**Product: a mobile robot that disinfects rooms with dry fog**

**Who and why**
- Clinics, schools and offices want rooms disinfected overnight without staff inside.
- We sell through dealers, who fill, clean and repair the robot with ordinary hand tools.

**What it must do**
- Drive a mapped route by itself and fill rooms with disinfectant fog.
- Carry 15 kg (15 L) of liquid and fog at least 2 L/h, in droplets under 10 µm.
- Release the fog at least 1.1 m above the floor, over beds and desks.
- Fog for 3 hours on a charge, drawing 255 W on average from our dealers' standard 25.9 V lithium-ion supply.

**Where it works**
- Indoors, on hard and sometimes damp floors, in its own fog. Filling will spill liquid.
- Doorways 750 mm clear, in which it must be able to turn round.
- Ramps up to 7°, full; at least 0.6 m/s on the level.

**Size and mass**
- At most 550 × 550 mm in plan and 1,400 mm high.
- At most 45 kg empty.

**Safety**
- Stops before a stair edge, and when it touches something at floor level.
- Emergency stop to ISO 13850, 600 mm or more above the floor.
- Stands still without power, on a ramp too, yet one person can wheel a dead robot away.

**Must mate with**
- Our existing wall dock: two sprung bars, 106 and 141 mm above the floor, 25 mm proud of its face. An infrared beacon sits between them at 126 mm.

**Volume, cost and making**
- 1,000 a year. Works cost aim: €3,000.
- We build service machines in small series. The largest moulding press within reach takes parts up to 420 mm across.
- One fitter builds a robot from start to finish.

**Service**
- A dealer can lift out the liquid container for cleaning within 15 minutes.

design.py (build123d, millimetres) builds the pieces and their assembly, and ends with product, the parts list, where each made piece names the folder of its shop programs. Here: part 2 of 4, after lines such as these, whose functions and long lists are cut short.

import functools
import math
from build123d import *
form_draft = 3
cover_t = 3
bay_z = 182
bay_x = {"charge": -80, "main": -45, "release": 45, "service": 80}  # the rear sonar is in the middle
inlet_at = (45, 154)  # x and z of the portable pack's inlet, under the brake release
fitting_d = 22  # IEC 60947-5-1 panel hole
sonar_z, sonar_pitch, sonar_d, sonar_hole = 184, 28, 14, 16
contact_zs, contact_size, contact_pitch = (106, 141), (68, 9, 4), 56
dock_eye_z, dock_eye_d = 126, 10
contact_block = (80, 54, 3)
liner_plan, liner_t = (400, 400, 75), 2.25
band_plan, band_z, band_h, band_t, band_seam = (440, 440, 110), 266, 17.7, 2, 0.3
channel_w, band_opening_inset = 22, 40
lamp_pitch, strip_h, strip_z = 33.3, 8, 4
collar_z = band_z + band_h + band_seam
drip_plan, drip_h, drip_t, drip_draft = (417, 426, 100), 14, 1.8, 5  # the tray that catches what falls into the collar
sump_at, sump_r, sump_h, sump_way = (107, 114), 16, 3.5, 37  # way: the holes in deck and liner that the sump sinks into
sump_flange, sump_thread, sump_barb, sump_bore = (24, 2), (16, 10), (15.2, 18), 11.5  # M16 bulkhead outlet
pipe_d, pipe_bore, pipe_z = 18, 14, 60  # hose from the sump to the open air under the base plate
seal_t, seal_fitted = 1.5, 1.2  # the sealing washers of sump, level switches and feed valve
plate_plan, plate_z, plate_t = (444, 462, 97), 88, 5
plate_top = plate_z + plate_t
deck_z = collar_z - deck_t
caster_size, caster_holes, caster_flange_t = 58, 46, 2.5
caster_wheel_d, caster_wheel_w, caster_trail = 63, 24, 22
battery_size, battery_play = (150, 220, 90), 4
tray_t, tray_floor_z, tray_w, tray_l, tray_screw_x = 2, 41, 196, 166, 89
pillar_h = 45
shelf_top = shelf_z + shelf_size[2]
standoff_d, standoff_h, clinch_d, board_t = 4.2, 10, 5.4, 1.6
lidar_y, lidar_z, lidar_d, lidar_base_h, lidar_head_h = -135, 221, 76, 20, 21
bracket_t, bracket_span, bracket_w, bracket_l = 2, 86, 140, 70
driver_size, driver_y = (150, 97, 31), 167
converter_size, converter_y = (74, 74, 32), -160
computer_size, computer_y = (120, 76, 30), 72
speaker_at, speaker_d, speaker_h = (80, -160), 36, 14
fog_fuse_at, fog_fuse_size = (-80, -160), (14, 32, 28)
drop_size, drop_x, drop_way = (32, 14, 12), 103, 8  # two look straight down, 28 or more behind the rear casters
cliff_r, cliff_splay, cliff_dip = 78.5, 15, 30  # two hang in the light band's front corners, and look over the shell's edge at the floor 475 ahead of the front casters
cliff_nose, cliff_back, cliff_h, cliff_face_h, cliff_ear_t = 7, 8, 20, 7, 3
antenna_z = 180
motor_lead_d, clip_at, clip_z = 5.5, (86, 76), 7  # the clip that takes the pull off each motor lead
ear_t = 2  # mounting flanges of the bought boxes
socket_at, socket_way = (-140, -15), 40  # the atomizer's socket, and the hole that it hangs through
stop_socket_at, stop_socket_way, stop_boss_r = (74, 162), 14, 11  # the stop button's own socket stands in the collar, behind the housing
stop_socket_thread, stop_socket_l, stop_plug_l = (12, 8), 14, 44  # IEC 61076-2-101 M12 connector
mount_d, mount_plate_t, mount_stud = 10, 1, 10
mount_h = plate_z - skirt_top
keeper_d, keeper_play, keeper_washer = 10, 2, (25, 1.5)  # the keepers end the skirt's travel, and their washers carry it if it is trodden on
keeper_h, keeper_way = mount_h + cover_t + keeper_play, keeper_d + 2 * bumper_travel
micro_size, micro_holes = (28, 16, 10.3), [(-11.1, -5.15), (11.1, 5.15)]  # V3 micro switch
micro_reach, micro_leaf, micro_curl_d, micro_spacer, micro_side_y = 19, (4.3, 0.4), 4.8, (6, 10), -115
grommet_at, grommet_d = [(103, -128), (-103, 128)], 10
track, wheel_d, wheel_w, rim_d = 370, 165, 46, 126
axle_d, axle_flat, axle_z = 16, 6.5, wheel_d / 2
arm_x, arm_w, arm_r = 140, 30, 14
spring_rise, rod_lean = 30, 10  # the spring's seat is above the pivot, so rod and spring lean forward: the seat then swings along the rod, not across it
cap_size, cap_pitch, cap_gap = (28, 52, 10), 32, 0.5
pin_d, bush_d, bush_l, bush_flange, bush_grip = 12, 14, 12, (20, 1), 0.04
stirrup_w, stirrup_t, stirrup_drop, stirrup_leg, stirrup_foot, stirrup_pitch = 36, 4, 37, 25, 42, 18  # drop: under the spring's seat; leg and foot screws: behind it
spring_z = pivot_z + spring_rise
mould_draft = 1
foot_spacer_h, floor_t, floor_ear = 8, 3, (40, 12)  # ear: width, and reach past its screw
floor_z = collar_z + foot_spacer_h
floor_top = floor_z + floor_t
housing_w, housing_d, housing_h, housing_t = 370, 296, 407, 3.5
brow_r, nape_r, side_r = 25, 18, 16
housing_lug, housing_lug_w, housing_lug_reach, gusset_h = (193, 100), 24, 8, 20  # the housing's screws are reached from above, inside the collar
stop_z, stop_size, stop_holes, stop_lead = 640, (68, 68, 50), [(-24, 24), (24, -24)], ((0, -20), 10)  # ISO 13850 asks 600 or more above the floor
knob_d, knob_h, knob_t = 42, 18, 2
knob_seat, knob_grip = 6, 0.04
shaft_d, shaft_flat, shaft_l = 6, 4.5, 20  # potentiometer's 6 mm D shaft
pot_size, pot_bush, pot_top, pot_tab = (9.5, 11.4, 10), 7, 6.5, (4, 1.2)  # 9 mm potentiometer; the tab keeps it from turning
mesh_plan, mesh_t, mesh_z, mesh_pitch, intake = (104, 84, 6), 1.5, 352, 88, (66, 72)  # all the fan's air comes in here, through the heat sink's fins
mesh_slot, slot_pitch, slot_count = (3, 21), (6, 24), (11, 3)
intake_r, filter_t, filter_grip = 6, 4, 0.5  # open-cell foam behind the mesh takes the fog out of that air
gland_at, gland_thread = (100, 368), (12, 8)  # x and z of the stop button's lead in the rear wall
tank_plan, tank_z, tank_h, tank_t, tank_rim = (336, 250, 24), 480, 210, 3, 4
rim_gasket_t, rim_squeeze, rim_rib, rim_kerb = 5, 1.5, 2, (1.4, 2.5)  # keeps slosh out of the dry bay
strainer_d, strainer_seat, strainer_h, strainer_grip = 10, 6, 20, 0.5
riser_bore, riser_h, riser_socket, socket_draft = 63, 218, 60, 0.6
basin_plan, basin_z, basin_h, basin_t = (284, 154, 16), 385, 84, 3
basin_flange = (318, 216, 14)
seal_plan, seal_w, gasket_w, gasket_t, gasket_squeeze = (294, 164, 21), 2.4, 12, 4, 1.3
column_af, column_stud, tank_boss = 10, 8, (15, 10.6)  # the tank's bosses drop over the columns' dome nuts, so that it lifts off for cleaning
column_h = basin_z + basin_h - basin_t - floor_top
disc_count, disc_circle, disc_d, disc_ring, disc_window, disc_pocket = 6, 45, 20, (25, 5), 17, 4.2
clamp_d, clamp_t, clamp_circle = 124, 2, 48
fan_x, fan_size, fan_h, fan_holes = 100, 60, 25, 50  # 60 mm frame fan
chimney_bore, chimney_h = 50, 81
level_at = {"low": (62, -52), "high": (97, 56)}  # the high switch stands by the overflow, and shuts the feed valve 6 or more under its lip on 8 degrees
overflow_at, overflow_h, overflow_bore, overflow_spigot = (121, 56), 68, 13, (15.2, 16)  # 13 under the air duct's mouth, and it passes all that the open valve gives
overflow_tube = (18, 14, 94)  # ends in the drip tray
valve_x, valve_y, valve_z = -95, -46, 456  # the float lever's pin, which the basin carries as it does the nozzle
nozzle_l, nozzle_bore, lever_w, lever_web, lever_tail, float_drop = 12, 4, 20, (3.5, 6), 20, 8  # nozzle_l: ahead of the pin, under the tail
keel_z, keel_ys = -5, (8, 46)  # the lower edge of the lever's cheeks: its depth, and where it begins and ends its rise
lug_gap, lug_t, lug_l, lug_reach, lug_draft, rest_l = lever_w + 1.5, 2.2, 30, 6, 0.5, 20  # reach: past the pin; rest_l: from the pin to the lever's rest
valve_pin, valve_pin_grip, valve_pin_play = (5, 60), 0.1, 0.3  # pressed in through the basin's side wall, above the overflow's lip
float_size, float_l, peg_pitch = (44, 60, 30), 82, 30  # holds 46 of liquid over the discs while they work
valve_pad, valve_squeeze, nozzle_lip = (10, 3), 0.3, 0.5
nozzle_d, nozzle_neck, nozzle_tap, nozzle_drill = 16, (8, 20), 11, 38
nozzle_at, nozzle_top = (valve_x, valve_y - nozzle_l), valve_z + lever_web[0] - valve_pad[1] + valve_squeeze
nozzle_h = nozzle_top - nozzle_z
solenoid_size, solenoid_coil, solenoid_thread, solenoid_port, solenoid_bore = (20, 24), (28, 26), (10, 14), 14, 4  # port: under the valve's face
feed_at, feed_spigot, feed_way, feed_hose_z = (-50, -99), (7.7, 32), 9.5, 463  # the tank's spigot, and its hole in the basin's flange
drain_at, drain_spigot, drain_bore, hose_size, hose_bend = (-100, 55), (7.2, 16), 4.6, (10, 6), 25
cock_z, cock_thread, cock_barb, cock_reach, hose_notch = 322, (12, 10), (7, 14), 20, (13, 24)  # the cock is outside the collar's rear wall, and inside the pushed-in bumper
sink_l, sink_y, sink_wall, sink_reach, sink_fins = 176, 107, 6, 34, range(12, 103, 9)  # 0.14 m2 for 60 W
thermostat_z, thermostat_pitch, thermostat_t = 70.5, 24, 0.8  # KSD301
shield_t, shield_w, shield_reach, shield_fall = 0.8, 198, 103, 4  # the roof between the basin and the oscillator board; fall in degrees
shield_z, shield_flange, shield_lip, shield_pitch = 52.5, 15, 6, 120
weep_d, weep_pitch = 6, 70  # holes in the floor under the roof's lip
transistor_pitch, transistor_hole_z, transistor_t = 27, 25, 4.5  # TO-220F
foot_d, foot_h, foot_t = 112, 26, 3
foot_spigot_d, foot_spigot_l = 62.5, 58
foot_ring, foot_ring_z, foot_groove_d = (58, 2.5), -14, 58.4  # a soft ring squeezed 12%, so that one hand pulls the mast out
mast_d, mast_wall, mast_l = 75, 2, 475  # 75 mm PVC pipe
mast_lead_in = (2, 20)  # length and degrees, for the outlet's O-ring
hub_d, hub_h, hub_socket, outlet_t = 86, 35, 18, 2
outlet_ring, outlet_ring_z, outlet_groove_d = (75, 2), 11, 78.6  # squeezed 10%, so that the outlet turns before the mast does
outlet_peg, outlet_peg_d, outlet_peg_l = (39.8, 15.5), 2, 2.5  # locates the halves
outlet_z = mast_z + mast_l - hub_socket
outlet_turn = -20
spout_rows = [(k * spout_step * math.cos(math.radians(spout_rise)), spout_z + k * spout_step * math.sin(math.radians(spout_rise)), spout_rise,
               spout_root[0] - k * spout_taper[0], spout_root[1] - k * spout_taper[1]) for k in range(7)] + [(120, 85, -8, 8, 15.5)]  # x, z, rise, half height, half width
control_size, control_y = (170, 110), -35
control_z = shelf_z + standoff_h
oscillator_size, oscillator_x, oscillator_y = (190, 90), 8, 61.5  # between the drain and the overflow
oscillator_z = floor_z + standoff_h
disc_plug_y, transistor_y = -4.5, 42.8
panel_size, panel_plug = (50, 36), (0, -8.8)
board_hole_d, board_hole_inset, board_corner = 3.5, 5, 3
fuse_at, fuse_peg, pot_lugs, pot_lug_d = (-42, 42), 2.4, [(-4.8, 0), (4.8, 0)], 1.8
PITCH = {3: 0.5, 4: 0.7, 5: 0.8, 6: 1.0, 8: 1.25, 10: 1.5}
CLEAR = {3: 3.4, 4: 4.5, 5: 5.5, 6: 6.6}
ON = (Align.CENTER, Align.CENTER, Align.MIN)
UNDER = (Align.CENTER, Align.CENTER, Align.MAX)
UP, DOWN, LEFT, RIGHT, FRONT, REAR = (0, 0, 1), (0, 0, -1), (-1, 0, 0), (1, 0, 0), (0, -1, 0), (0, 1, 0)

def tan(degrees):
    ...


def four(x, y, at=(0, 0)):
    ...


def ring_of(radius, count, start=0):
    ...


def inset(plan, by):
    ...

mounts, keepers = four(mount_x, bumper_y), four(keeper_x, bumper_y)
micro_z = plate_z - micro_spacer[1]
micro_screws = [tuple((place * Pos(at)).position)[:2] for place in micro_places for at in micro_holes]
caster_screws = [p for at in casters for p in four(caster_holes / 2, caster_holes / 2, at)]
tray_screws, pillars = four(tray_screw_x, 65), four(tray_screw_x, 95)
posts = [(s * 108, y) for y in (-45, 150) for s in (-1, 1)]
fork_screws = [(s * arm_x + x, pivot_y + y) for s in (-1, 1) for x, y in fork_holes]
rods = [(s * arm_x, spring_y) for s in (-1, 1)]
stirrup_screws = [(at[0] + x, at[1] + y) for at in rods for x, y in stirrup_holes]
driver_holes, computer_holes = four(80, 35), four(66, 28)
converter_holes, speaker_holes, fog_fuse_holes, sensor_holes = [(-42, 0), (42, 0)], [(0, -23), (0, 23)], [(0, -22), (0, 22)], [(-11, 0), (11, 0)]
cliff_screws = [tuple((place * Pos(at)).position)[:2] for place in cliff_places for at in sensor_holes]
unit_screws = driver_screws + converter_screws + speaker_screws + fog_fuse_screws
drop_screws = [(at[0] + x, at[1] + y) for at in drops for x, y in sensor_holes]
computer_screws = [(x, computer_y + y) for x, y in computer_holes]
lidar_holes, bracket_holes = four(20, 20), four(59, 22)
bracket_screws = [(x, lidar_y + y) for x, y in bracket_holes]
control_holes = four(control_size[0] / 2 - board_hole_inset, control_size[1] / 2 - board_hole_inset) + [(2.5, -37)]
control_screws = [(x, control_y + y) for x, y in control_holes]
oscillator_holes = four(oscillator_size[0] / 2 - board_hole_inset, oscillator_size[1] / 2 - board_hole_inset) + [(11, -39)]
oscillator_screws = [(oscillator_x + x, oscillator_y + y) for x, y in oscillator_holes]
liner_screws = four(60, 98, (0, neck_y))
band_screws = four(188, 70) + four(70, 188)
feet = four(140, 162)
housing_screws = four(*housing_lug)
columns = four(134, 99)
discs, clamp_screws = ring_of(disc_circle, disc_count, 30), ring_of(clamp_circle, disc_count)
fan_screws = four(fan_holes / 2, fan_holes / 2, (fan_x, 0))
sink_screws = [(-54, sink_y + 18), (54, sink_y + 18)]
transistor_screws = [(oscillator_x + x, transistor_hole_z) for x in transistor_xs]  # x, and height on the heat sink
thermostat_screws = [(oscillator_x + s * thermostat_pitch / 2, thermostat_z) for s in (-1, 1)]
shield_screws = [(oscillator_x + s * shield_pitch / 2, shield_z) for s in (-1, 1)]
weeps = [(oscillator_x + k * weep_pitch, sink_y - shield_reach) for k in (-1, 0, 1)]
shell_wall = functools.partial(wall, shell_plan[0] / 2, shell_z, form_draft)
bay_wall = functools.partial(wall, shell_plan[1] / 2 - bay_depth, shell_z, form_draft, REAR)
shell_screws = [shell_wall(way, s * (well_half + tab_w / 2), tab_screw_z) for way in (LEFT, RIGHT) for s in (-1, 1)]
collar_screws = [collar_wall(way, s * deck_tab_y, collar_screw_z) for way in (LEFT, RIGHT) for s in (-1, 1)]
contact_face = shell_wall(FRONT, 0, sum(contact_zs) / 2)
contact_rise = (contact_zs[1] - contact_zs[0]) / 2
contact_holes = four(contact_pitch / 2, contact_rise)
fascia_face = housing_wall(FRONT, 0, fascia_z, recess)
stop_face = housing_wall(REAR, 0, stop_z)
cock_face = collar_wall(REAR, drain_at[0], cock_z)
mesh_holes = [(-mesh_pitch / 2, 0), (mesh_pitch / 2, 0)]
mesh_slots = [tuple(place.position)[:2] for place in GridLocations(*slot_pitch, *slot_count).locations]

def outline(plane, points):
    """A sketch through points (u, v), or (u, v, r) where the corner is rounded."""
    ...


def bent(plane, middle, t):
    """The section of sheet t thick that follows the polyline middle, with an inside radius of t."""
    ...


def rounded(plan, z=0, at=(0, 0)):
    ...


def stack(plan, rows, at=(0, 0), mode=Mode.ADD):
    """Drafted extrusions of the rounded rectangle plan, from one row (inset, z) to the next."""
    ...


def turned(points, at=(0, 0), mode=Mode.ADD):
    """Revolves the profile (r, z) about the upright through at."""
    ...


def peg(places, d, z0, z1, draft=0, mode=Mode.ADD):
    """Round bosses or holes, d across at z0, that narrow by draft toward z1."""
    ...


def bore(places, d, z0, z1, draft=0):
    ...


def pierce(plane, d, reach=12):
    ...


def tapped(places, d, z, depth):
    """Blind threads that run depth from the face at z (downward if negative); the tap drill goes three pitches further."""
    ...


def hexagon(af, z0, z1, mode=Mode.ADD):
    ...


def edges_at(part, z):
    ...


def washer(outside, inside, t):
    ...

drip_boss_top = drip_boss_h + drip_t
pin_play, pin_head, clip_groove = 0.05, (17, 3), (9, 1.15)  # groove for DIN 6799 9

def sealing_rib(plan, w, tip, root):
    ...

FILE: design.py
def d_shaft(z0, z1, grip=0, mode=Mode.ADD):
    with BuildSketch(Plane.XY.offset(z0)) as section:
        Circle((shaft_d - grip) / 2)
        with Locations((0, shaft_d / 2 - shaft_flat)):
            Rectangle(shaft_d, shaft_d, align=(Align.CENTER, Align.MAX), mode=Mode.SUBTRACT)
    extrude(section.sketch, amount=z1 - z0, mode=mode)


def make_knob():
    r, h, t = knob_d / 2, knob_h, knob_t
    with BuildPart() as knob:
        turned([(0, h), (r - 1, h, 3), (r, 0), (r - t, 0), (r - 1 - t + 0.1, h - t, 1), (4.3, h - t), (4.2, h - t - knob_seat), (0, h - t - knob_seat)])
        d_shaft(h - t - knob_seat, h - t, knob_grip, Mode.SUBTRACT)
    return knob.part


def make_intake_mesh():
    with BuildPart() as mesh:
        with BuildSketch():
            RectangleRounded(*mesh_plan)
            with Locations(*mesh_slots):
                SlotOverall(mesh_slot[1], mesh_slot[0], rotation=90, mode=Mode.SUBTRACT)
            with Locations(*mesh_holes):
                Circle(CLEAR[3] / 2, mode=Mode.SUBTRACT)
        extrude(amount=mesh_t)
    return mesh.part


filter_plan = inset((*intake, intake_r), -filter_grip)


def make_intake_filter():
    with BuildPart() as pad:
        extrude(rounded(filter_plan), amount=filter_t)
    return pad.part


def make_atomizer_floor():
    with BuildPart() as floor:
        with BuildSketch():
            RectangleRounded(housing_w, housing_d, side_r)
            with Locations(*[(x, 0) for x, y in feet[:2]]):
                RectangleRounded(floor_ear[0], 2 * (feet[-1][1] + floor_ear[1]), 10)
            with Locations(*[(0, y) for x, y in housing_screws[::2]]):
                RectangleRounded(2 * (housing_lug[0] + housing_lug_reach + 1), housing_lug_w, 3)
        extrude(amount=floor_t)
        for places, d in ((feet, CLEAR[4] + 0.5), (columns, CLEAR[5]), (oscillator_screws, standoff_d), (housing_screws, clinch_d), (sink_screws, CLEAR[4]),
                          ([socket_at], fitting_d + 10), ([overflow_at], overflow_tube[0] + 2), (weeps, weep_d)):
            bore(places, d, 0, floor_t)
    return floor.part


@functools.cache
def tub(plan, h, t, above=0, radius=8):
    """A drafted tub whose rim is plan, taken t in."""
    lean = tan(mould_draft)
    with BuildPart() as body:
        stack(plan, [((h - t) * lean + t, t), (t - above * lean, h + above)])
        fillet(edges_at(body.part, t), radius - t)
    return body.part


boss_drop = tank_z - basin_z - basin_h


def make_tank():
    lean, t = tan(mould_draft), tank_t
    top, neck, neck_z = riser_bore / 2, riser_bore / 2 - riser_socket * tan(socket_draft), riser_h - riser_socket
    seal_drop = boss_drop - gasket_t + gasket_squeeze
    with BuildPart() as tank:
        add(tub(tank_plan, tank_h, 0))
        stack(tank_plan, [(-tank_rim + 0.1, tank_h - t), (-tank_rim, tank_h)])
        # the kerb that the rim's gasket is stretched round
        stack(tank_plan, [(t - rim_kerb[0], tank_h), (t - rim_kerb[0] + 0.1, tank_h + rim_kerb[1])])
        add(tub(tank_plan, tank_h, t, 5), mode=Mode.SUBTRACT)
        # the rib that seals on the basin's gasket
        add(sealing_rib(seal_plan, seal_w, -seal_drop, 0))
        # the fog riser, whose top is the socket of the mast's foot
        peg([(0, 0)], 2 * (top + t + riser_h * tan(socket_draft)), 0, riser_h, socket_draft)
        turned([(0, 0), (neck + neck_z * lean, 0), (neck, neck_z), (top, riser_h - 1), (top + 1, riser_h), (0, riser_h)], mode=Mode.SUBTRACT)
        peg(columns, tank_boss[0], 0, -boss_drop, mould_draft)
        bore(columns, tank_boss[1], -boss_drop, 0, mould_draft)
        # the baffle that turns the fan's air down onto the liquid
        stack((2.4, 76, 1), [(0.3, -24), (0, 0)], (58, 0))
        # the strainer's seat, and under it the spigot for the feed hose
        under = t - strainer_seat - 2
        peg([feed_at], strainer_d + 4.2, 0, under, mould_draft)
        peg([feed_at], feed_spigot[0], under, -feed_spigot[1], mould_draft)
        bore([feed_at], drain_bore, t, -feed_spigot[1], 0.5)
        bore([feed_at], strainer_d, t, t - strainer_seat)
    return tank.part


def floor_rib(width, length, top, at):
    """A drafted rib on the basin's floor, width by length at its top."""
    spread = (top - basin_t) * tan(lug_draft)
    stack((width, length, 0.5), [(-spread, basin_t), (0, top)], at)


valve_pin_z = valve_z - basin_z
valve_pin_x = (basin_h - valve_pin_z) * tan(mould_draft) - basin_plan[0] / 2


def basin_moulding():
    t, h = basin_t, basin_h
    rest = Vector(0, rest_l, keel_z + (lever_web[0] - keel_z) * (rest_l - keel_ys[0]) / (keel_ys[1] - keel_ys[0])).rotate(Axis.X, -float_drop)
    with BuildPart() as basin:
        add(tub(basin_plan, h, 0, 0, 5))
        stack(basin_flange, [(0.1, h - t), (0, h)])
        add(tub(basin_plan, h, t, 5, 5), mode=Mode.SUBTRACT)
        # the kerb round the gasket
        stack(seal_plan, [(-gasket_w / 2 - 1.9, h), (-gasket_w / 2 - 1.8, h + 2)])
        stack(seal_plan, [(-gasket_w / 2 - 0.2, h), (-gasket_w / 2 - 0.3, h + 2)], mode=Mode.SUBTRACT)
        # the air duct, which ends above the liquid
        peg([(fan_x, 0)], chimney_bore + 5, 0, chimney_h, mould_draft)
        bore([(fan_x, 0)], chimney_bore, 0, chimney_h, mould_draft)
        peg(discs, disc_ring[0] + 5, 0, -disc_pocket, 2)
        bore(discs, disc_ring[0] + 0.7, -disc_pocket, 0, 2)
        bore(discs, disc_window, 0, t)
        peg(clamp_screws, 7, 0, -disc_pocket, mould_draft)
        peg(clamp_screws, 7, t, 7.5, mould_draft)
        bore(clamp_screws, 2.3, -disc_pocket, 5)
        peg(fan_screws, 8, t, 11, mould_draft)
        bore(fan_screws, 2.8, 0, 8.5)
        peg([drain_at], drain_spigot[0], 0, -drain_spigot[1], mould_draft)
        bore([drain_at], drain_bore, t, -drain_spigot[1], mould_draft)
        # the overflow: a standpipe inside, a spigot underneath
        peg([overflow_at], overflow_bore + 4.6, t, overflow_h, socket_draft)
        peg([overflow_at], overflow_spigot[0], 0, -overflow_spigot[1], mould_draft)
        bore([overflow_at], overflow_bore, overflow_h, -overflow_spigot[1], socket_draft)
        bore(list(level_at.values()), 8.3, 0, t)
        bore([nozzle_at], solenoid_thread[0] + 0.3, 0, t)
        bore([feed_at], feed_way, h - t, h)
        bore(columns, CLEAR[5] + 0.5, h - t, h)
        # float valve: two lugs beside the nozzle, and between them the web that the open lever rests on
        for s in (-1, 1):
            floor_rib(lug_t, lug_l, valve_pin_z + lug_reach, (valve_x + s * (lug_gap + lug_t) / 2, valve_y + lug_l / 2 - lug_reach))
        floor_rib(lug_gap + lug_t, lug_t, valve_pin_z + rest.Z, (valve_x, valve_y + rest.Y + lug_t / 2))
    return basin.part


def make_basin():
    with BuildPart() as basin:
        add(basin_moulding())
        pierce(Plane((valve_pin_x, valve_y, valve_pin_z), z_dir=RIGHT), valve_pin[0] - valve_pin_grip, valve_pin[1] + 2)
    return basin.part


def make_basin_gasket():
    with BuildPart() as gasket:
        extrude(rounded(inset(seal_plan, -gasket_w / 2)), amount=gasket_t)
        extrude(rounded(inset(seal_plan, gasket_w / 2)), amount=gasket_t, mode=Mode.SUBTRACT)
    return gasket.part


def make_tank_gasket():
    with BuildPart() as gasket:
        extrude(rounded(inset(tank_plan, -tank_rim)), amount=rim_gasket_t)
        extrude(rounded(inset(tank_plan, tank_t - rim_kerb[0])), amount=rim_gasket_t, mode=Mode.SUBTRACT)
    return gasket.part


def make_disc_clamp():
    with BuildPart() as clamp:
        peg([(0, 0)], clamp_d, 0, clamp_t)
        bore(discs, disc_window, 0, clamp_t)
        bore(clamp_screws, CLEAR[3], 0, clamp_t)
    return clamp.part


float_pegs = [(0, float_l + s * peg_pitch / 2) for s in (-1, 1)]
lever_l = float_l + peg_pitch / 2 + 8


def lever_moulding():
    under, top = lever_web
    with BuildPart() as lever:
        extrude(rounded((lever_w, lever_l + lever_tail, 2), under, (0, (lever_l - lever_tail) / 2)), amount=top - under)
        for s in (-1, 1):
            for z, thick, y0, y1 in ((keel_z, 2.2, -6, keel_ys[0]), (under, 2.4, -10, keel_ys[1])):
                with BuildSketch(Plane.XY.offset(z)):
                    with Locations((s * (lever_w / 2 - 1.2), (y0 + y1) / 2)):
                        Rectangle(thick, y1 - y0)
            loft(ruled=True)
        peg([(0, -nozzle_l)], valve_pad[0] + 3, under, under - 1.5)
        bore([(0, -nozzle_l)], valve_pad[0] - 0.2, under, under - 1.5)
        peg(float_pegs, 4.2, under, under - 14, mould_draft)
    return lever.part


def make_float_lever():
    with BuildPart() as lever:
        add(lever_moulding())
        pierce(Plane.YZ, valve_pin[0] + valve_pin_play, lever_w)
    return lever.part


def make_valve_pad():
    with BuildPart() as pad:
        peg([(0, 0)], valve_pad[0], 0, valve_pad[1])
    return pad.part


nozzle_side = [(nozzle_d / 2, nozzle_h - nozzle_neck[1]), (nozzle_neck[0] / 2, nozzle_h - nozzle_neck[1]), (nozzle_neck[0] / 2, nozzle_h - 2), (nozzle_bore / 2 + nozzle_lip, nozzle_h)]
nozzle_core = solenoid_thread[0] - PITCH[solenoid_thread[0]]
nozzle_point = nozzle_core / 2 / tan(118 / 2)


def make_nozzle():
    """Stands in the basin as the feed valve's nut; the float's pad shuts its lip."""
    with BuildPart() as nozzle:
        turned([(0, 0), (nozzle_d / 2, 0), *nozzle_side, (0, nozzle_h)])
        turned([(0, 0), (nozzle_core / 2, 0), (nozzle_core / 2, nozzle_drill), (0, nozzle_drill + nozzle_point)], mode=Mode.SUBTRACT)
        bore([(0, 0)], solenoid_thread[0], 0, nozzle_tap)
        bore([(0, 0)], nozzle_bore, nozzle_drill, nozzle_h)
    return nozzle.part


column_tap, column_relief = 15, (3.9, 2)


def make_tank_column():
    with BuildPart() as column:
        hexagon(column_af, 0, column_h)
        r, z = column_relief[0] / 2, column_h + column_relief[1]
        turned([(0, column_h), (r, column_h), (r, z), (2.5, z), (2.5, column_h + column_stud - 0.6), (1.9, column_h + column_stud), (0, column_h + column_stud)])
        tapped([(0, 0)], 5, 0, column_tap)
    return column.part


sink_fin_t = 2
sink_section = [(0, 0), (sink_reach, 0), (sink_reach, sink_wall), (sink_wall, sink_wall),
                *(p for z in sink_fins for p in ((sink_wall, z - sink_fin_t / 2), (sink_reach, z - sink_fin_t / 2), (sink_reach, z + sink_fin_t / 2), (sink_wall, z + sink_fin_t / 2)))][:-1]
sink_section.append((0, sink_fins[-1] + sink_fin_t / 2))


def make_heat_sink():
    with BuildPart() as sink:
        extrude(outline(Plane.YZ, sink_section), amount=sink_l / 2, both=True)
        bore([(x, y - sink_y) for x, y in sink_screws], 4, 0, sink_wall)
        for x, z in transistor_screws + thermostat_screws + shield_screws:
            pierce(Plane((x, 0, z), z_dir=FRONT), 3, sink_wall + 1)
    return sink.part


def make_drip_shield():
    """Its flange lies on the heat sink at z = 0, with y up; the roof falls toward the lip."""
    t, root = shield_t, -shield_flange / 2
    eave = root - shield_reach * tan(shield_fall)
    with BuildPart() as shield:
        extrude(bent(Plane.YZ, [(-root, t / 2), (root, t / 2), (eave, shield_reach), (eave - shield_lip, shield_reach)], t), amount=shield_w / 2, both=True)
        bore([(x - oscillator_x, 0) for x, z in shield_screws], CLEAR[3], 0, t)
    return shield.part


def bare_board(size, *holes):
    with BuildPart() as board:
        extrude(rounded((*size, board_corner)), amount=board_t)
        for places, d in holes:
            bore(places, d, 0, board_t)
    return board.part


def make_control_board():
    return bare_board(control_size, (control_holes, board_hole_d), ([fuse_at], fuse_peg))


def make_oscillator_board():
    return bare_board(oscillator_size, (oscillator_holes, board_hole_d))


def make_panel_board():
    return bare_board(panel_size, (pot_lugs, pot_lug_d))


# ---------------------------------------------------------------- mast and outlet
foot_groove_w = 3.3


def make_mast_foot():
    r, t, socket, spigot = foot_d / 2, foot_t, mast_d / 2 + 0.1, foot_spigot_d / 2
    groove = foot_groove_d / 2, foot_ring_z - foot_groove_w / 2, foot_ring_z + foot_groove_w / 2
    flank = lambda z: (spigot + z * tan(socket_draft), z)
    with BuildPart() as foot:
        turned([(r, 0), (r - 0.1, 4, 4), (socket + t + 0.5, foot_h, 1.5), (socket + 0.8, foot_h), (socket + 0.2, foot_h - 0.6), (socket, t), (spigot - 3.5, t),
                (spigot - 4.2, -foot_spigot_l), (spigot - 1.4, -foot_spigot_l), flank(2 - foot_spigot_l), flank(groove[1]), (groove[0], groove[1]),
                (groove[0], groove[2]), flank(groove[2]), flank(0), (socket + 2.4, 0), (socket + 2.7, 19.5), (socket + 4.2, 19.5), (r - t + 0.1, 2.8), (r - t + 0.2, 0)])
    return foot.part


def make_mast():
    r, (length, angle) = mast_d / 2, mast_lead_in
    with BuildPart() as mast:
        turned([(r - mast_wall, 0), (r, 0), (r, mast_l - length), (r - length * tan(angle), mast_l), (r - mast_wall, mast_l)])
    return mast.part


@functools.cache
def spout_body(t=0):
    """One arm of the outlet; the room inside runs on past the mouth."""
    rows = list(spout_rows)
    with BuildPart() as spout:
        for x, z, rise, high, wide in rows:
            way = Vector(1, 0, 0).rotate(Axis.Y, -rise)
            with BuildSketch(Plane(Vector(x, 0, z) + way * (0.5 * bool(t) * (x == rows[-1][0])), x_dir=REAR, z_dir=way)):
                Ellipse(wide - t, high - t)
        loft()
        split(bisect_by=Plane.YZ)
    return spout.part


@functools.cache
def outlet_room():
    r, z = mast_d / 2 + 0.2, outlet_ring_z
    groove = outlet_groove_d / 2
    with BuildPart() as room:
        with BuildSketch(Plane.XZ):
            with BuildLine():
                Polyline((0, hub_h - outlet_t), (0, -2), (r + 0.8, -2), (r + 0.8, 0), (r, 0.8), (r, z - 1.5), (groove, z - 1.4), (groove, z + 1.4), (r, z + 1.5), (r, hub_socket), (r - 1.7, hub_socket), (r - 1.7, hub_socket + 2))
                TangentArc((0, hub_h - outlet_t), (r - 1.7, hub_socket + 2), tangent=(1, 0))
            make_face()
        revolve(axis=Axis.Z)
    return Rot(0, 0, 90) * room.part


def make_outlet_half():
    """Two of these, welded face to face, make the Y outlet."""
    # drawn as welded, without the energy director that melts away
    with BuildPart() as hub:
        with BuildSketch(Plane.YZ):
            with BuildLine():
                Polyline((0, hub_h), (0, 0), (mast_d / 2 + 2.8, 0), (hub_d / 2 - 1, hub_socket - 3))
                brim = ThreePointArc((hub_d / 2 - 1, hub_socket - 3), (hub_d / 2 - 1.4, hub_socket + 0.5), (hub_d / 2 - 4, hub_socket + 3.5))
                TangentArc((0, hub_h), brim @ 1, tangent=(1, 0))
            make_face()
        revolve(axis=Axis.Z)
    with BuildPart() as half:
        add([hub.part, spout_body(), mirror(spout_body(), Plane.YZ, mode=Mode.PRIVATE)])
        add([outlet_room(), spout_body(outlet_t), mirror(spout_body(outlet_t), Plane.YZ, mode=Mode.PRIVATE)], mode=Mode.SUBTRACT)
        split(bisect_by=Plane.XZ)
        with Locations(Plane((outlet_peg[0], 0, outlet_peg[1]), z_dir=REAR)):
            Cylinder(outlet_peg_d / 2, outlet_peg_l, align=ON)
        with Locations(Plane((-outlet_peg[0], 0, outlet_peg[1]), z_dir=FRONT)):
            Cylinder(outlet_peg_d / 2 + 0.05, outlet_peg_l + 0.4, align=ON, mode=Mode.SUBTRACT)
    return half.part


# ---------------------------------------------------------------- bought units
# They have their outer sizes and fixings; windings, balls, contacts, plungers and the way through the cock are left out
axle_end, axle_shoulder = arm_x - arm_w / 2 - 2 - track / 2, arm_x + arm_w / 2 - track / 2
hub_bearing_zs = (-20, 10)  # two 6003 bearings


def make_hub_stator():
    """Axle along z, its flat toward +x; the lead leaves through the hollow end."""
    with BuildPart() as stator:
        turned([(3.5, axle_end), (7.5, axle_end), (axle_d / 2, axle_end + 0.5), (axle_d / 2, axle_shoulder), (10, axle_shoulder), (10, -20), (8.5, -20), (8.5, -10), (11, -10), (11, -2),
                (36, -2), (36, -13), (54, -13), (54, 13), (36, 13), (36, 2), (11, 2), (11, 10), (8.5, 10), (8.5, 19.5), (0, 19.5), (0, -5), (3.5, -5)])
        with Locations((axle_flat, 0, axle_end)):
            Box(5, axle_d, axle_shoulder - axle_end, align=(Align.MIN, Align.CENTER, Align.MIN), mode=Mode.SUBTRACT)
        with PolarLocations(48.5, 27):
            Box(12, 3, 26, mode=Mode.SUBTRACT)
    return stator.part


def make_hub_rotor():
    r, w = rim_d / 2, wheel_w / 2
    with BuildPart() as rotor:
        turned([(0, w), (r - 8, w), (r, w - 3), (r, 3 - w), (r - 8, -w), (10.2, -w), (10.2, -20.3), (15, -20.3), (15, -20), (17.5, -20), (17.5, -10), (21, -10), (21, -18), (r - 5, -18),
                (r - 5, 18), (21, 18), (21, 10), (17.5, 10), (17.5, 20), (15, 20), (15, 20.5), (0, 20.5)])
    return rotor.part


def make_hub_magnets():
    return washer(rim_d - 10, 109.2, 26)


def make_hub_bearing():
    with BuildPart() as bearing:
        turned([(8.55, 0), (11.4, 0), (11.4, 0.5), (14.6, 0.5), (14.6, 0), (17.5, 0), (17.5, 10), (14.6, 10), (14.6, 9.5), (11.4, 9.5), (11.4, 10), (8.55, 10)])
    return bearing.part


def make_hub_brake():
    """Sits on the stator's web; its springs hold the rotor whenever its coil has no current."""
    return washer(71, 45, 13.5)


def make_hub_encoder():
    return washer(64, 26, 2.5)


def make_tyre():
    r, w = wheel_d / 2, wheel_w / 2
    with BuildPart() as tyre:
        turned([(rim_d / 2, 3 - w), (rim_d / 2 + 4, -w), (r, -w, 8), (r, w, 8), (rim_d / 2 + 4, w), (rim_d / 2, w - 3)])
    return tyre.part


caster_axle_z = caster_wheel_d / 2 - plate_z


def make_caster_plate():
    with BuildPart() as plate:
        extrude(rounded((caster_size, caster_size, 6)), amount=-caster_flange_t)
        bore(four(caster_holes / 2, caster_holes / 2), CLEAR[5] + 0.5, -caster_flange_t, 0)
        turned([(0, -1), (22, -1), (22, -9), (6, -9), (6, -16.1), (10, -16.1), (10, -19), (0, -19)])
    return plate.part


def make_caster_fork():
    gap = caster_wheel_w / 2 + 1
    with BuildPart() as fork:
        peg([(0, 0)], 44, -16, -9.1)
        bore([(0, 0)], 12.1, -16, -9)
        for x in (-gap - 2.5, gap):
            extrude(outline(Plane.YZ.offset(x), [(-15, -15), (15, -15), (caster_trail + 12, caster_axle_z - 9, 7), (caster_trail - 9, caster_axle_z - 9, 7)]), amount=2.5, dir=RIGHT)
        with Locations(Plane((0, caster_trail, caster_axle_z), z_dir=RIGHT)):
            Cylinder(4, 2 * gap + 9)
    return fork.part


def make_caster_wheel():
    r, w = caster_wheel_d / 2, caster_wheel_w / 2
    with BuildPart() as wheel:
        turned([(4.05, -w - 0.8), (9, -w - 0.8), (11, 5 - w), (r - 11, 5 - w), (r - 9, -w), (r, -w, 6), (r, w, 6), (r - 9, w), (r - 11, w - 5), (11, w - 5), (9, w + 0.8), (4.05, w + 0.8)])
    return wheel.part


def make_battery():
    with BuildPart() as battery:
        Box(*battery_size, align=ON)
        fillet(battery.edges(), 4)
    return battery.part


def finned_box(size, holes, fins):
    """A cased unit on a mounting flange, with cooling grooves in the middle of its top."""
    with BuildPart() as box:
        extrude(rounded((2 * max(x for x, y in holes) + 10, size[1], 3)), amount=ear_t)
        extrude(rounded((*size[:2], 3)), amount=size[2])
        bore(holes, CLEAR[4], 0, ear_t)
        with Locations((0, 0, size[2])):
            with GridLocations(7, 0, fins, 1):
                Box(4, size[1] - 44, 5, align=UNDER, mode=Mode.SUBTRACT)
    return box.part


def make_motor_driver():
    return finned_box(driver_size, driver_holes, 18)


def make_converter():
    return finned_box(converter_size, converter_holes, 9)


def make_computer():
    return finned_box(computer_size, computer_holes, 14)


def make_speaker():
    with BuildPart() as speaker:
        with BuildSketch():
            SlotCenterToCenter(2 * speaker_holes[1][1], 10, rotation=90)
        extrude(amount=ear_t)
        turned([(0, 0), (speaker_d / 2, 0), (speaker_d / 2, 4), (11, 8), (11, speaker_h), (0, speaker_h)])
        turned([(0, 0), (speaker_d / 2 - 3, 0), (5, 4), (0, 4)], mode=Mode.SUBTRACT)
        bore(speaker_holes, CLEAR[4], 0, ear_t)
    return speaker.part


def make_drop_sensor():
    with BuildPart() as sensor:
        extrude(rounded((*drop_size[:2], 3)), amount=ear_t)
        Box(drop_size[1], drop_size[1], drop_size[2], align=ON)
        bore(sensor_holes, CLEAR[3], 0, ear_t)
    return sensor.part


def make_cliff_sensor():
    """Hangs from z = 0, and looks toward -y and down."""
    with BuildPart() as sensor:
        extrude(rounded((*drop_size[:2], 3)), amount=-cliff_ear_t)
        side = [(cliff_back, 0), (-cliff_nose, 0), (-cliff_nose, cliff_face_h - cliff_h), (cliff_face_h * tan(cliff_dip) - cliff_nose, -cliff_h), (cliff_back, -cliff_h)]
        extrude(outline(Plane.YZ, side), amount=drop_size[1] / 2, both=True)
        bore(sensor_holes, CLEAR[3], -cliff_ear_t, 0)
    return sensor.part


def make_fog_fuse():
    with BuildPart() as holder:
        with BuildSketch():
            SlotCenterToCenter(2 * fog_fuse_holes[1][1], 10, rotation=90)
        extrude(amount=ear_t)
        extrude(rounded((*fog_fuse_size[:2], 2)), amount=fog_fuse_size[2])
        bore(fog_fuse_holes, CLEAR[4], 0, ear_t)
    return holder.part


def make_bumper_mount_stud():
    with BuildPart() as stud:
        peg([(0, 0)], mount_d, 0, -mount_plate_t)
        peg([(0, 0)], 4, 0, mount_stud)
    return stud.part


def make_bumper_mount_rubber():
    with BuildPart() as rubber:
        peg([(0, 0)], mount_d, 0, mount_h - 2 * mount_plate_t)
    return rubber.part


def make_bumper_switch():
    """Hangs from z = 0, with its leaf toward -y."""
    with BuildPart() as switch:
        extrude(rounded((*micro_size[:2], 2)), amount=-micro_size[2])
        bore(micro_holes, 3.1, -micro_size[2], 0)
    return switch.part


def make_bumper_switch_leaf():
    (w, t), r, x, y = micro_leaf, micro_curl_d / 2, micro_holes[1][0], -micro_size[1] / 2
    with BuildPart() as leaf:
        with BuildSketch(Plane.XY.offset(-micro_size[2] / 2)):
            add(bent(Plane.XY, [(-x, y), (-x, y - 2), (x, r - micro_reach)], t))
            with Locations((x, r - micro_reach)):
                Circle(r)
                Circle(r - t, mode=Mode.SUBTRACT)
        extrude(amount=w / 2, both=True)
    return leaf.part


def make_grommet():
    r = grommet_d / 2
    with BuildPart() as grommet:
        turned([(2, -2), (r - 0.5, -2), (r + 0.8, 0), (r, 0), (r, plate_t), (r + 2, plate_t), (r + 2, plate_t + 1.5), (2, plate_t + 1.5)])
    return grommet.part


def make_antenna():
    with BuildPart() as antenna:
        extrude(rounded((60, 16, 2)), amount=1)
    return antenna.part


def make_lidar_base():
    with BuildPart() as base:
        peg([(0, 0)], lidar_d, 0, lidar_base_h)
        peg([(0, 0)], 20, lidar_base_h, lidar_base_h + 8)
        bore(lidar_holes, 3, 0, 6)
    return base.part


def make_lidar_head():
    with BuildPart() as head:
        turned([(10.05, 0.2), (lidar_d / 2 - 2, 0.2), (lidar_d / 2 - 3, lidar_head_h, 3), (0, lidar_head_h), (0, 8.1), (10.05, 8.1)])
        with Locations(*[Plane((s * 12, -lidar_d / 2, 11), z_dir=FRONT) for s in (-1, 1)]):
            Cylinder(5, 16, mode=Mode.SUBTRACT)
    return head.part

def make_sonar():
    """The faces of the two transducers lie at z = 0."""
    with BuildPart() as sonar:
        peg([(s * sonar_pitch / 2, 0) for s in (-1, 1)], sonar_d, -11, 0)
        with Locations((0, -3, -11)):
            Box(48, 22, 5, align=UNDER)
    return sonar.part


def make_sonar_sleeve():
    with BuildPart() as sleeve:
        turned([(sonar_d / 2 - 0.1, 0), (sonar_hole / 2 + 0.1, 0), (sonar_hole / 2 + 0.1, -cover_t), (10, -cover_t), (10, -7), (sonar_d / 2 - 0.1, -7)])
    return sleeve.part


def make_dock_receiver():
    back = -cover_t - contact_block[2]
    with BuildPart() as eye:
        turned([(0, 0), (dock_eye_d / 2, 0, 1.5), (dock_eye_d / 2, back), (7, back), (7, back - 5), (0, back - 5)])
    return eye.part


def make_ring_lug():
    with BuildPart() as lug:
        peg([(0, 0)], 7, 0, 0.5)
        with Locations((-6, 0, 0)):
            Box(8, 3.5, 0.5, align=ON)
        with Locations((-10, 0, 0)):
            Box(6, 4, 3.5, align=ON)
        bore([(0, 0)], 3.2, 0, 0.5)
    return lug.part


strip_rows = [(channel_w - band_t - (deck_z - band_z - band_t - z) * tan(form_draft) - 0.003, z) for z in (strip_z, strip_z + strip_h - 1)]


def make_led_strip():
    """Stuck round the inner wall of the diffuser's channel, facing out."""
    with BuildPart() as strip:
        stack(band_plan, [(by - 1, z - strip_z) for by, z in strip_rows])
        stack(band_plan, [(by, z - strip_z) for by, z in strip_rows], mode=Mode.SUBTRACT)
        path = rounded(inset(band_plan, strip_rows[0][0] - 1), strip_h / 2 - 0.5).wire()
        count = round(path.length / lamp_pitch)
        with Locations(*[Plane(path @ (k / count), x_dir=path % (k / count), z_dir=UP) for k in range(count)]):
            Box(5, 1.4, 5)
    return strip.part


fitting_thread, fitting_l = 14, 36


def panel_fitting(bezel_h, hollow_d, hollow_depth):
    """A 22 mm panel unit: the panel's face lies at z = 0."""
    with BuildPart() as unit:
        turned([(0, -fitting_l), (10, -fitting_l), (10, -fitting_thread), (fitting_d / 2, -fitting_thread), (fitting_d / 2, 0), (14, 0), (14, bezel_h - 1), (13, bezel_h), (0, bezel_h)])
        bore([(0, 0)], hollow_d, bezel_h, bezel_h - hollow_depth)
    return unit.part


def make_stop_switch():
    """A closed station whose back lies at z = 0."""
    h = stop_size[2]
    with BuildPart() as station:
        extrude(rounded((*stop_size[:2], 6)), amount=h)
        fillet(edges_at(station.part, h), 3)
        turned([(0, h), (14, h), (14, h + 7), (13, h + 8), (0, h + 8)])
        bore([(0, 0)], 14.1, h + 8, h - 6)
        bore(stop_holes, 4, 0, 8)
    return station.part


def make_stop_button():
    with BuildPart() as button:
        turned([(0, -1), (7, -1), (7, 12), (18, 12), (18, 22, 6), (0, 24)])
    return button.part


def make_main_switch():
    with BuildPart() as switch:
        add(panel_fitting(4, 20, 1))
        with Locations((0, 0, 3)):
            Box(5, 18, 11, align=ON)
    return switch.part


def make_brake_release():
    with BuildPart() as switch:
        add(panel_fitting(3, 18, 1))
        with Locations((0, 0, 2)):
            Box(4, 16, 10, align=ON)
    return switch.part


def panel_socket(poles):
    with BuildPart() as socket:
        add(panel_fitting(4, 16, 12))
        peg(ring_of(4.5, poles), 1.6, -8, 0)
    return socket.part


plug_l = 44


def make_atomizer_plug():
    """In the socket's coordinates."""
    with BuildPart() as plug:
        turned([(0, 0.2), (7.9, 0.2), (7.9, 4), (11, 4), (11, 16), (9.5, 16), (9.5, 32), (6.5, plug_l), (0, plug_l)])
    return plug.part


def make_stop_socket():
    """The panel's face lies at z = 0."""
    r, length = stop_socket_thread[0] / 2, stop_socket_thread[1]
    with BuildPart() as socket:
        hexagon(17, 0, 3)
        turned([(0, -stop_socket_l), (r - 1.5, -stop_socket_l), (r - 1.5, -length), (r, -length), (r, 13), (0, 13)])
        bore([(0, 0)], 8.2, 5, 13)
    return socket.part


def make_stop_plug():
    """In the socket's coordinates."""
    with BuildPart() as plug:
        turned([(0, 5.2), (4, 5.2), (4, 13), (7.5, 13), (7.5, 22), (6.5, 22), (6.5, 34), (4, stop_plug_l), (0, stop_plug_l)])
    return plug.part


def make_cable_clip():
    with BuildPart() as clip:
        extrude(rounded((16, 16, 2)), amount=1.5)
        Box(9, 8, clip_z + 4.5, align=ON)
        pierce(Plane((0, 0, clip_z), z_dir=REAR), motor_lead_d)
    return clip.part


def make_service_port():
    with BuildPart() as port:
        add(panel_fitting(3, 22, 0.5))
        with Locations((0, 0, 3)):
            Box(12, 11, 14, align=UNDER, mode=Mode.SUBTRACT)
    return port.part


def plain_nut(d, af, h):
    with BuildPart() as nut:
        hexagon(af, 0, h)
        bore([(0, 0)], d, 0, h)
    return nut.part


def make_potentiometer():
    with BuildPart() as pot:
        with Locations((0, pot_top, 0)):
            Box(*pot_size, align=(Align.CENTER, Align.MAX, Align.MAX))
            Box(*pot_tab, pot_tab[1], align=(Align.CENTER, Align.MAX, Align.MIN))
        peg([(0, 0)], pot_bush, 0, 7)
        bore([(0, 0)], shaft_d - 0.9, -4, 7)
    return pot.part


def make_potentiometer_shaft():
    with BuildPart() as shaft:
        peg([(0, 0)], shaft_d - 1, -3.9, 7.1)
        d_shaft(7.1, shaft_l)
    return shaft.part


def make_piezo_disc():
    with BuildPart() as disc:
        peg([(0, 0)], disc_d, 0, 1.2)
    return disc.part


def make_disc_ring():
    r, h = disc_ring[0] / 2, disc_ring[1]
    with BuildPart() as ring:
        turned([(disc_window / 2, 0), (r, 0), (r, -h), (disc_window / 2, -h), (disc_window / 2, -2.7), (disc_d / 2, -2.7), (disc_d / 2, -1.5), (disc_window / 2, -1.5)])
    return ring.part


def make_fan_frame():
    with BuildPart() as frame:
        extrude(rounded((fan_size, fan_size, 4)), amount=fan_h)
        bore([(0, 0)], fan_size - 3, 0, fan_h)
        bore(four(fan_holes / 2, fan_holes / 2), 4.3, 0, fan_h)
        peg([(0, 0)], 24, fan_h - 3, fan_h)
        peg([(0, 0)], 18, 6, fan_h)
        with Locations((0, 0, fan_h)):
            with PolarLocations(20, 4):
                Box(19, 2.5, 3, align=UNDER)
    return frame.part


def make_fan_rotor():
    with BuildPart() as rotor:
        peg([(0, 0)], 24, 2, fan_h - 3.2)
        with Locations((0, 0, 11.5)):
            with PolarLocations(18.5, 7):
                Box(15, 17, 1, rotation=(50, 0, 0))
        bore([(0, 0)], 18.1, 5.9, fan_h)
    return rotor.part


def level_switch(h):
    with BuildPart() as switch:
        hexagon(13, 0, 4)
        turned([(0, -13), (4, -13), (4, h - 26), (9, h - 26, 2), (9, h - 6, 2), (4, h - 6), (4, h - 2), (6, h - 2), (6, h), (0, h)])
    return switch.part


def make_float():
    with BuildPart() as block:
        extrude(rounded((*float_size[:2], 8)), amount=-float_size[2])
        bore([(x, y - float_l) for x, y in float_pegs], 3.5, -15, 0)
    return block.part


def make_strainer():
    """The tank's floor lies at z = 0; the windows are covered with mesh."""
    r, plug_r = strainer_d / 2, (strainer_d + strainer_grip) / 2
    with BuildPart() as strainer:
        turned([(r - 1.2, 0.5 - strainer_seat), (plug_r, 0.5 - strainer_seat), (plug_r, 0), (r + 2, 0), (r + 2, strainer_h), (0, strainer_h), (0, strainer_h - 1.5), (r - 1.2, strainer_h - 1.5)])
        with PolarLocations(r, 4):
            Box(6, 4.5, strainer_h - 3, align=ON, mode=Mode.SUBTRACT)
    return strainer.part


def make_feed_valve():
    """Its face lies at z = 0, with the outlet's thread above it and the inlet's barb toward +x; it is drawn open, as while the fog runs."""
    r, port = solenoid_size[0] / 2, Plane((0, 0, -solenoid_port), z_dir=RIGHT)
    with BuildPart() as valve:
        peg([(0, 0)], solenoid_size[0], 0, -solenoid_size[1])
        peg([(0, 0)], solenoid_thread[0], 0, solenoid_thread[1])
        with Locations(port):
            Cylinder(cock_barb[0] / 2, r + cock_barb[1], align=ON)
            Cylinder(solenoid_bore / 2, r + cock_barb[1], align=ON, mode=Mode.SUBTRACT)
        with Locations((2 - r, 0, -solenoid_port)):
            Box(solenoid_coil[0], solenoid_coil[1], solenoid_coil[1], align=(Align.MAX, Align.CENTER, Align.CENTER))
        bore([(0, 0)], solenoid_bore + 1, -solenoid_port - solenoid_bore, solenoid_thread[1])
    return valve.part


def make_sump_outlet():
    """The underside of its flange lies at z = 0."""
    with BuildPart() as outlet:
        peg([(0, 0)], sump_flange[0], 0, sump_flange[1])
        peg([(0, 0)], sump_thread[0], 0, -sump_thread[1])
        peg([(0, 0)], sump_barb[0], 0, -sump_thread[1] - sump_barb[1])
        bore([(0, 0)], sump_bore, -sump_thread[1] - sump_barb[1], sump_flange[1])
    return outlet.part


sump_floor = collar_z - sump_h + drip_t
pipe_top = sump_floor + seal_fitted - sump_thread[1] - 1


def make_downpipe():
    return washer(pipe_d, pipe_bore, pipe_top - pipe_z)


def make_overflow_tube():
    """Its top lies at z = 0; the bill keeps the fog in, and opens under liquid."""
    outside, inside, length = overflow_tube
    with BuildPart() as tube:
        peg([(0, 0)], outside, 0, -length)
        bore([(0, 0)], inside, 0, 16 - length)
        for s in (-1, 1):
            extrude(outline(Plane.YZ, [(s, -length), (s * (outside / 2 + 1), -length), (s * (outside / 2 + 1), 16 - length)]), amount=outside, both=True, mode=Mode.SUBTRACT)
    return tube.part


def make_drain_cock():
    """The bulkhead's face lies at z = 0; the spout points down, and takes a hose to a bucket."""
    r, barb = cock_thread[0] / 2, cock_barb[0] / 2
    with BuildPart() as cock:
        hexagon(17, 0, 3)
        turned([(0, -cock_thread[1] - cock_barb[1]), (barb, -cock_thread[1] - cock_barb[1]), (barb, -cock_thread[1]), (r, -cock_thread[1]), (r, 0), (6.5, 0), (6.5, cock_reach + 6, 2), (0, cock_reach + 6)])
        with Locations(Plane((0, 0, cock_reach), z_dir=FRONT)):
            Cylinder(barb, cock_barb[1] + 6.5, align=ON)
        with Locations((0, 6, cock_reach - 10)):
            Box(22, 10, 4, align=(Align.CENTER, Align.MIN, Align.CENTER))
    return cock.part


hose_top, hose_end = Vector(*drain_at, basin_z - 2), cock_face.offset(-cock_thread[1] - 1).origin


def bent_hose(corner, end):
    """Hangs from the origin, and turns at corner toward end."""
    with BuildPart() as hose:
        with BuildLine():
            FilletPolyline((0, 0, 0), corner, end, radius=hose_bend)
        with BuildSketch():
            Circle(hose_size[0] / 2)
            Circle(hose_size[1] / 2, mode=Mode.SUBTRACT)
        sweep()
    return hose.part


def make_drain_hose():
    corner = hose_end - cock_face.z_dir * ((hose_end.Y - hose_top.Y) / cock_face.z_dir.Y)
    return bent_hose(corner - hose_top, hose_end - hose_top)


feed_run = Vector(feed_at) - Vector(nozzle_at)
solenoid_face = Plane((*nozzle_at, basin_z - seal_fitted), x_dir=feed_run, z_dir=UP)


def make_feed_hose():
    corner = Vector(0, 0, solenoid_face.origin.Z - solenoid_port - feed_hose_z)
    return bent_hose(corner, corner - feed_run + solenoid_face.x_dir * (solenoid_size[0] / 2 + 1))


transistor_lift = transistor_hole_z + floor_top - oscillator_z - board_t


def make_transistor():
    """TO-220F, its legs standing on z = 0 and its back toward +y."""
    back = sink_y - oscillator_y - transistor_y
    with BuildPart() as transistor:
        with Locations((0, back, transistor_lift + 3.3)):
            Box(10, transistor_t, 16, align=(Align.CENTER, Align.MAX, Align.MAX))
        with GridLocations(2.54, 0, 3, 1):
            Box(1.2, 0.6, transistor_lift - 12, align=ON)
            Cone(0.95, 0.7, 0.6, align=ON)  # solder
        pierce(Plane((0, 0, transistor_lift), z_dir=FRONT), 3.2)
    return transistor.part


thermostat_h = 12


def make_thermostat():
    with BuildPart() as thermostat:
        with BuildSketch():
            SlotCenterToCenter(thermostat_pitch, 8)
        extrude(amount=thermostat_t)
        peg([(0, 0)], 16, 0, thermostat_h)
        bore([(s * thermostat_pitch / 2, 0) for s in (-1, 1)], CLEAR[3], 0, thermostat_t)
    return thermostat.part


def make_pillar():
    with BuildPart() as pillar:
        hexagon(10, 0, pillar_h)
        bore([(0, 0)], 5, 0, 14)
        bore([(0, 0)], 5, pillar_h - 14, pillar_h)
    return pillar.part


def make_pivot_bush():
    r = (bush_d + bush_grip) / 2
    with BuildPart() as bush:
        turned([(pin_d / 2, bush_flange[1]), (bush_flange[0] / 2, bush_flange[1]), (bush_flange[0] / 2, 0), (r, 0), (r, bush_flange[1] - bush_l), (pin_d / 2, bush_flange[1] - bush_l)])
    return bush.part


# ---------------------------------------------------------------- standard parts
@functools.cache
def screw(name):
    kind, size = name.split()
    d, length = (float(v) for v in size.lstrip("M").split("x"))
    with BuildPart() as part:
        if kind == "ISO7380":
            r = {3: 5.7, 4: 7.6, 5: 9.5, 6: 10.5}[d] / 2
            turned([(0, -length), (d / 2, -length), (d / 2, 0), (r, 0), (r, 0.1 * d), (0.75 * r, 0.35 * d), (0.42 * r, 0.55 * d), (0, 0.55 * d)])
            hexagon(0.6 * d, 0.2 * d, d, Mode.SUBTRACT)
        else:
            turned([(0, -length), (0.1 * d, -length), (d / 2, 0.8 * d - length), (d / 2, 0), (0.95 * d, 0), (0.95 * d, 0.48 * d), (0.62 * d, 0.83 * d), (0, 0.83 * d)])
    return part.part


def make_e_clip():
    with BuildPart() as clip:
        add(washer(18.5, clip_groove[0], 1.1))
        with Locations((10, 0, 0)):
            Box(20, 7.6, 1.1, align=ON, mode=Mode.SUBTRACT)
    return clip.part


def lock_nut(d, af, hex_h, h):
    with BuildPart() as nut:
        add(plain_nut(d, af, hex_h))
        turned([(d / 2, hex_h), (0.47 * af, hex_h), (0.4 * af, h), (d / 2, h)])
    return nut.part


def make_gland():
    r, length = gland_thread[0] / 2, gland_thread[1]
    with BuildPart() as gland:
        hexagon(15, 0, 3.5)
        turned([(0, -length), (r, -length), (r, 5.5), (8.35, 5.5), (8.35, 16.5), (r, 22), (0, 22)])
        bore([(0, 0)], 6.5, -length, 22)
    return gland.part


def make_dome_nut():
    with BuildPart() as nut:
        hexagon(8, 0, 4)
        turned([(0, 4), (3.8, 4), (3.8, 10, 3.7), (0, 10)])
        bore([(0, 0)], 5, 0, 6)
    return nut.part


def make_clinch_nut():
    with BuildPart() as nut:
        turned([(2, -0.9), (2.7, -0.9), (2.7, 0), (3.95, 0), (3.95, 2), (2, 2)])
    return nut.part


def insert(d, length):
    with BuildPart() as part:
        turned([(d / 2, 0), (d / 2 + 0.5, 0), (d / 2 + 0.5, -length), (d / 2, -length)])
    return part.part


def dowel_pin(d, length):
    with BuildPart() as part:
        peg([(0, 0)], d, 0, length)
        chamfer(part.edges().filter_by(GeomType.CIRCLE), 0.1 * d)
    return part.part


def o_ring(bore_d, cord):
    with BuildPart() as ring:
        Torus((bore_d + cord) / 2, cord / 2)
    return ring.part


# ---------------------------------------------------------------- where things stand
FLIP = Rot(180, 0, 0)


def above(places, z):
    return [Pos(x, y, z) for x, y in places]


def beneath(places, z):
    return [Pos(x, y, z) * FLIP for x, y in places]


def across(s, x, y, z):
    """On the side s of the robot, with its own z pointing outward and its x down."""
    return Plane((s * x, y, z), x_dir=DOWN, z_dir=(s, 0, 0)).location


def on_rods(height):
    """On both spring rods, height along them from the spring's seat in the arm."""
    return [Pos(x, y, spring_z) * Rot(rod_lean, 0, 0) * Pos(0, 0, height) for x, y in rods]


wheel_places = [across(s, track / 2, 0, axle_z) for s in (-1, 1)]
contact_back = contact_face.location * Pos(0, 0, -cover_t - contact_block[2])
bay_places = {name: bay_wall(x, bay_z).location for name, x in bay_x.items()}
inlet_place = bay_wall(*inlet_at).location
socket_place = Pos(*socket_at, collar_z + drip_boss_top)
stop_socket_place = Pos(*stop_socket_at, collar_z + drip_boss_top)
button_place = stop_face.location * Pos(0, 0, stop_size[2])
thermostat_place = Plane((oscillator_x, sink_y, floor_top + thermostat_z), x_dir=RIGHT, z_dir=FRONT).location
shield_place = Plane((oscillator_x, sink_y, floor_top + shield_z), x_dir=RIGHT, z_dir=FRONT).location
overflow_place = Pos(*overflow_at, basin_z - 2)
lever_place = Pos(valve_x, valve_y, valve_z) * Rot(-float_drop, 0, 0)
panel_place = fascia_face.location * Pos(0, 0, -pot_size[2]) * Rot(0, 180, 0)
outlet_place = Pos(0, 0, outlet_z) * Rot(0, 0, outlet_turn)
antenna_place = shell_wall(RIGHT, 0, antenna_z, cover_t).location * FLIP
lug_places = [contact_back * Pos(contact_pitch / 2, s * contact_rise) * FLIP for s in (-1, 1)]
hose_clip_places = [Pos(hose_top) * FLIP * Pos(0, 0, 3), cock_face.offset(-cock_thread[1] - 4).location * FLIP,
                    Pos(*feed_at, feed_hose_z - 3) * FLIP, solenoid_face.location * Pos(solenoid_size[0] / 2 + 4, 0, -solenoid_port) * Rot(0, 90, 0)]
cap_z = axle_z - axle_flat - cap_size[2]
clamp_z = basin_z - disc_pocket - clamp_t

# Each set of screws: its standard, and where each head bears.
SCREWS = {
    "Keeper screw, thread lock": ("ISO7380 M5x25", beneath(keepers, plate_z - keeper_h - keeper_washer[1])),
    "Bumper switch screw, thread lock": ("ISO7380 M3x25", beneath(micro_screws, micro_z - micro_size[2])),
    "Caster screw, thread lock": ("ISO7380 M5x8", beneath(caster_screws, plate_z - caster_flange_t)),
    "Tray screw, thread lock": ("ISO7380 M5x8", beneath(tray_screws, plate_z - tray_t)),
    "Pillar screw": ("ISO7380 M5x16", beneath(pillars, plate_z)),
    "Fork screw": ("ISO7380 M5x16", above(fork_screws, plate_top)),
    "Rod screw": ("ISO7380 M5x16", [p * FLIP for p in on_rods(-stirrup_drop - stirrup_t)]),
    "Stirrup screw, thread lock": ("ISO7380 M5x10", beneath(stirrup_screws, plate_z - stirrup_t)),
    "Cap screw, thread lock": ("ISO7380 M6x20", beneath([(s * arm_x, t * cap_pitch / 2) for s in (-1, 1) for t in (-1, 1)], cap_z)),
    "Unit screw, thread lock": ("ISO7380 M4x6", above(unit_screws, plate_top + ear_t)),
    "Drop sensor screw": ("ISO7380 M3x6", above(drop_screws, plate_top + ear_t)),
    "Shelf screw": ("ISO7380 M5x16", above(pillars, shelf_top)),
    "Control board screw": ("ISO7380 M3x6", above(control_screws, control_z + board_t)),
    "Computer screw, thread lock": ("ISO7380 M4x6", above(computer_screws, shelf_top + ear_t)),
    "Lidar screw": ("ISO7380 M3x6", beneath([(x, lidar_y + y) for x, y in lidar_holes], lidar_z - bracket_t)),
    "Bracket screw, thread lock": ("ISO7380 M4x6", above(bracket_screws, shelf_top + bracket_t)),
    "Post screw": ("ISO7380 M6x16", beneath(posts, plate_z)),
    "Contact screw": ("ISO7380 M3x10", [contact_back * Pos(x, y, -0.5) * FLIP for x, y in contact_holes]),
    "Shell screw": ("ISO7380 M4x8", [p.location for p in shell_screws]),
    "Diffuser screw": ("ISO7380 M4x5", beneath(band_screws, deck_z - band_t)),
    "Liner screw": ("ISO7380 M4x5", beneath(liner_screws, deck_z - liner_t)),
    "Cliff sensor screw": ("ISO7380 M3x8", beneath(cliff_screws, deck_z - band_t - cliff_ear_t)),
    "Deck screw, thread lock": ("ISO7380 M6x16", above(posts, collar_z)),
    "Collar screw": ("ISO7380 M4x8", [p.location for p in collar_screws]),
    "Clamp screw": ("TAPPING 2.9x9.5", beneath(clamp_screws, clamp_z)),
    "Fan screw": ("TAPPING 3.5x32", beneath(fan_screws, basin_z - fan_h)),
    "Sink screw, thread lock": ("ISO7380 M4x8", beneath(sink_screws, floor_z)),
    "Oscillator screw": ("ISO7380 M3x6", above(oscillator_screws, oscillator_z + board_t)),
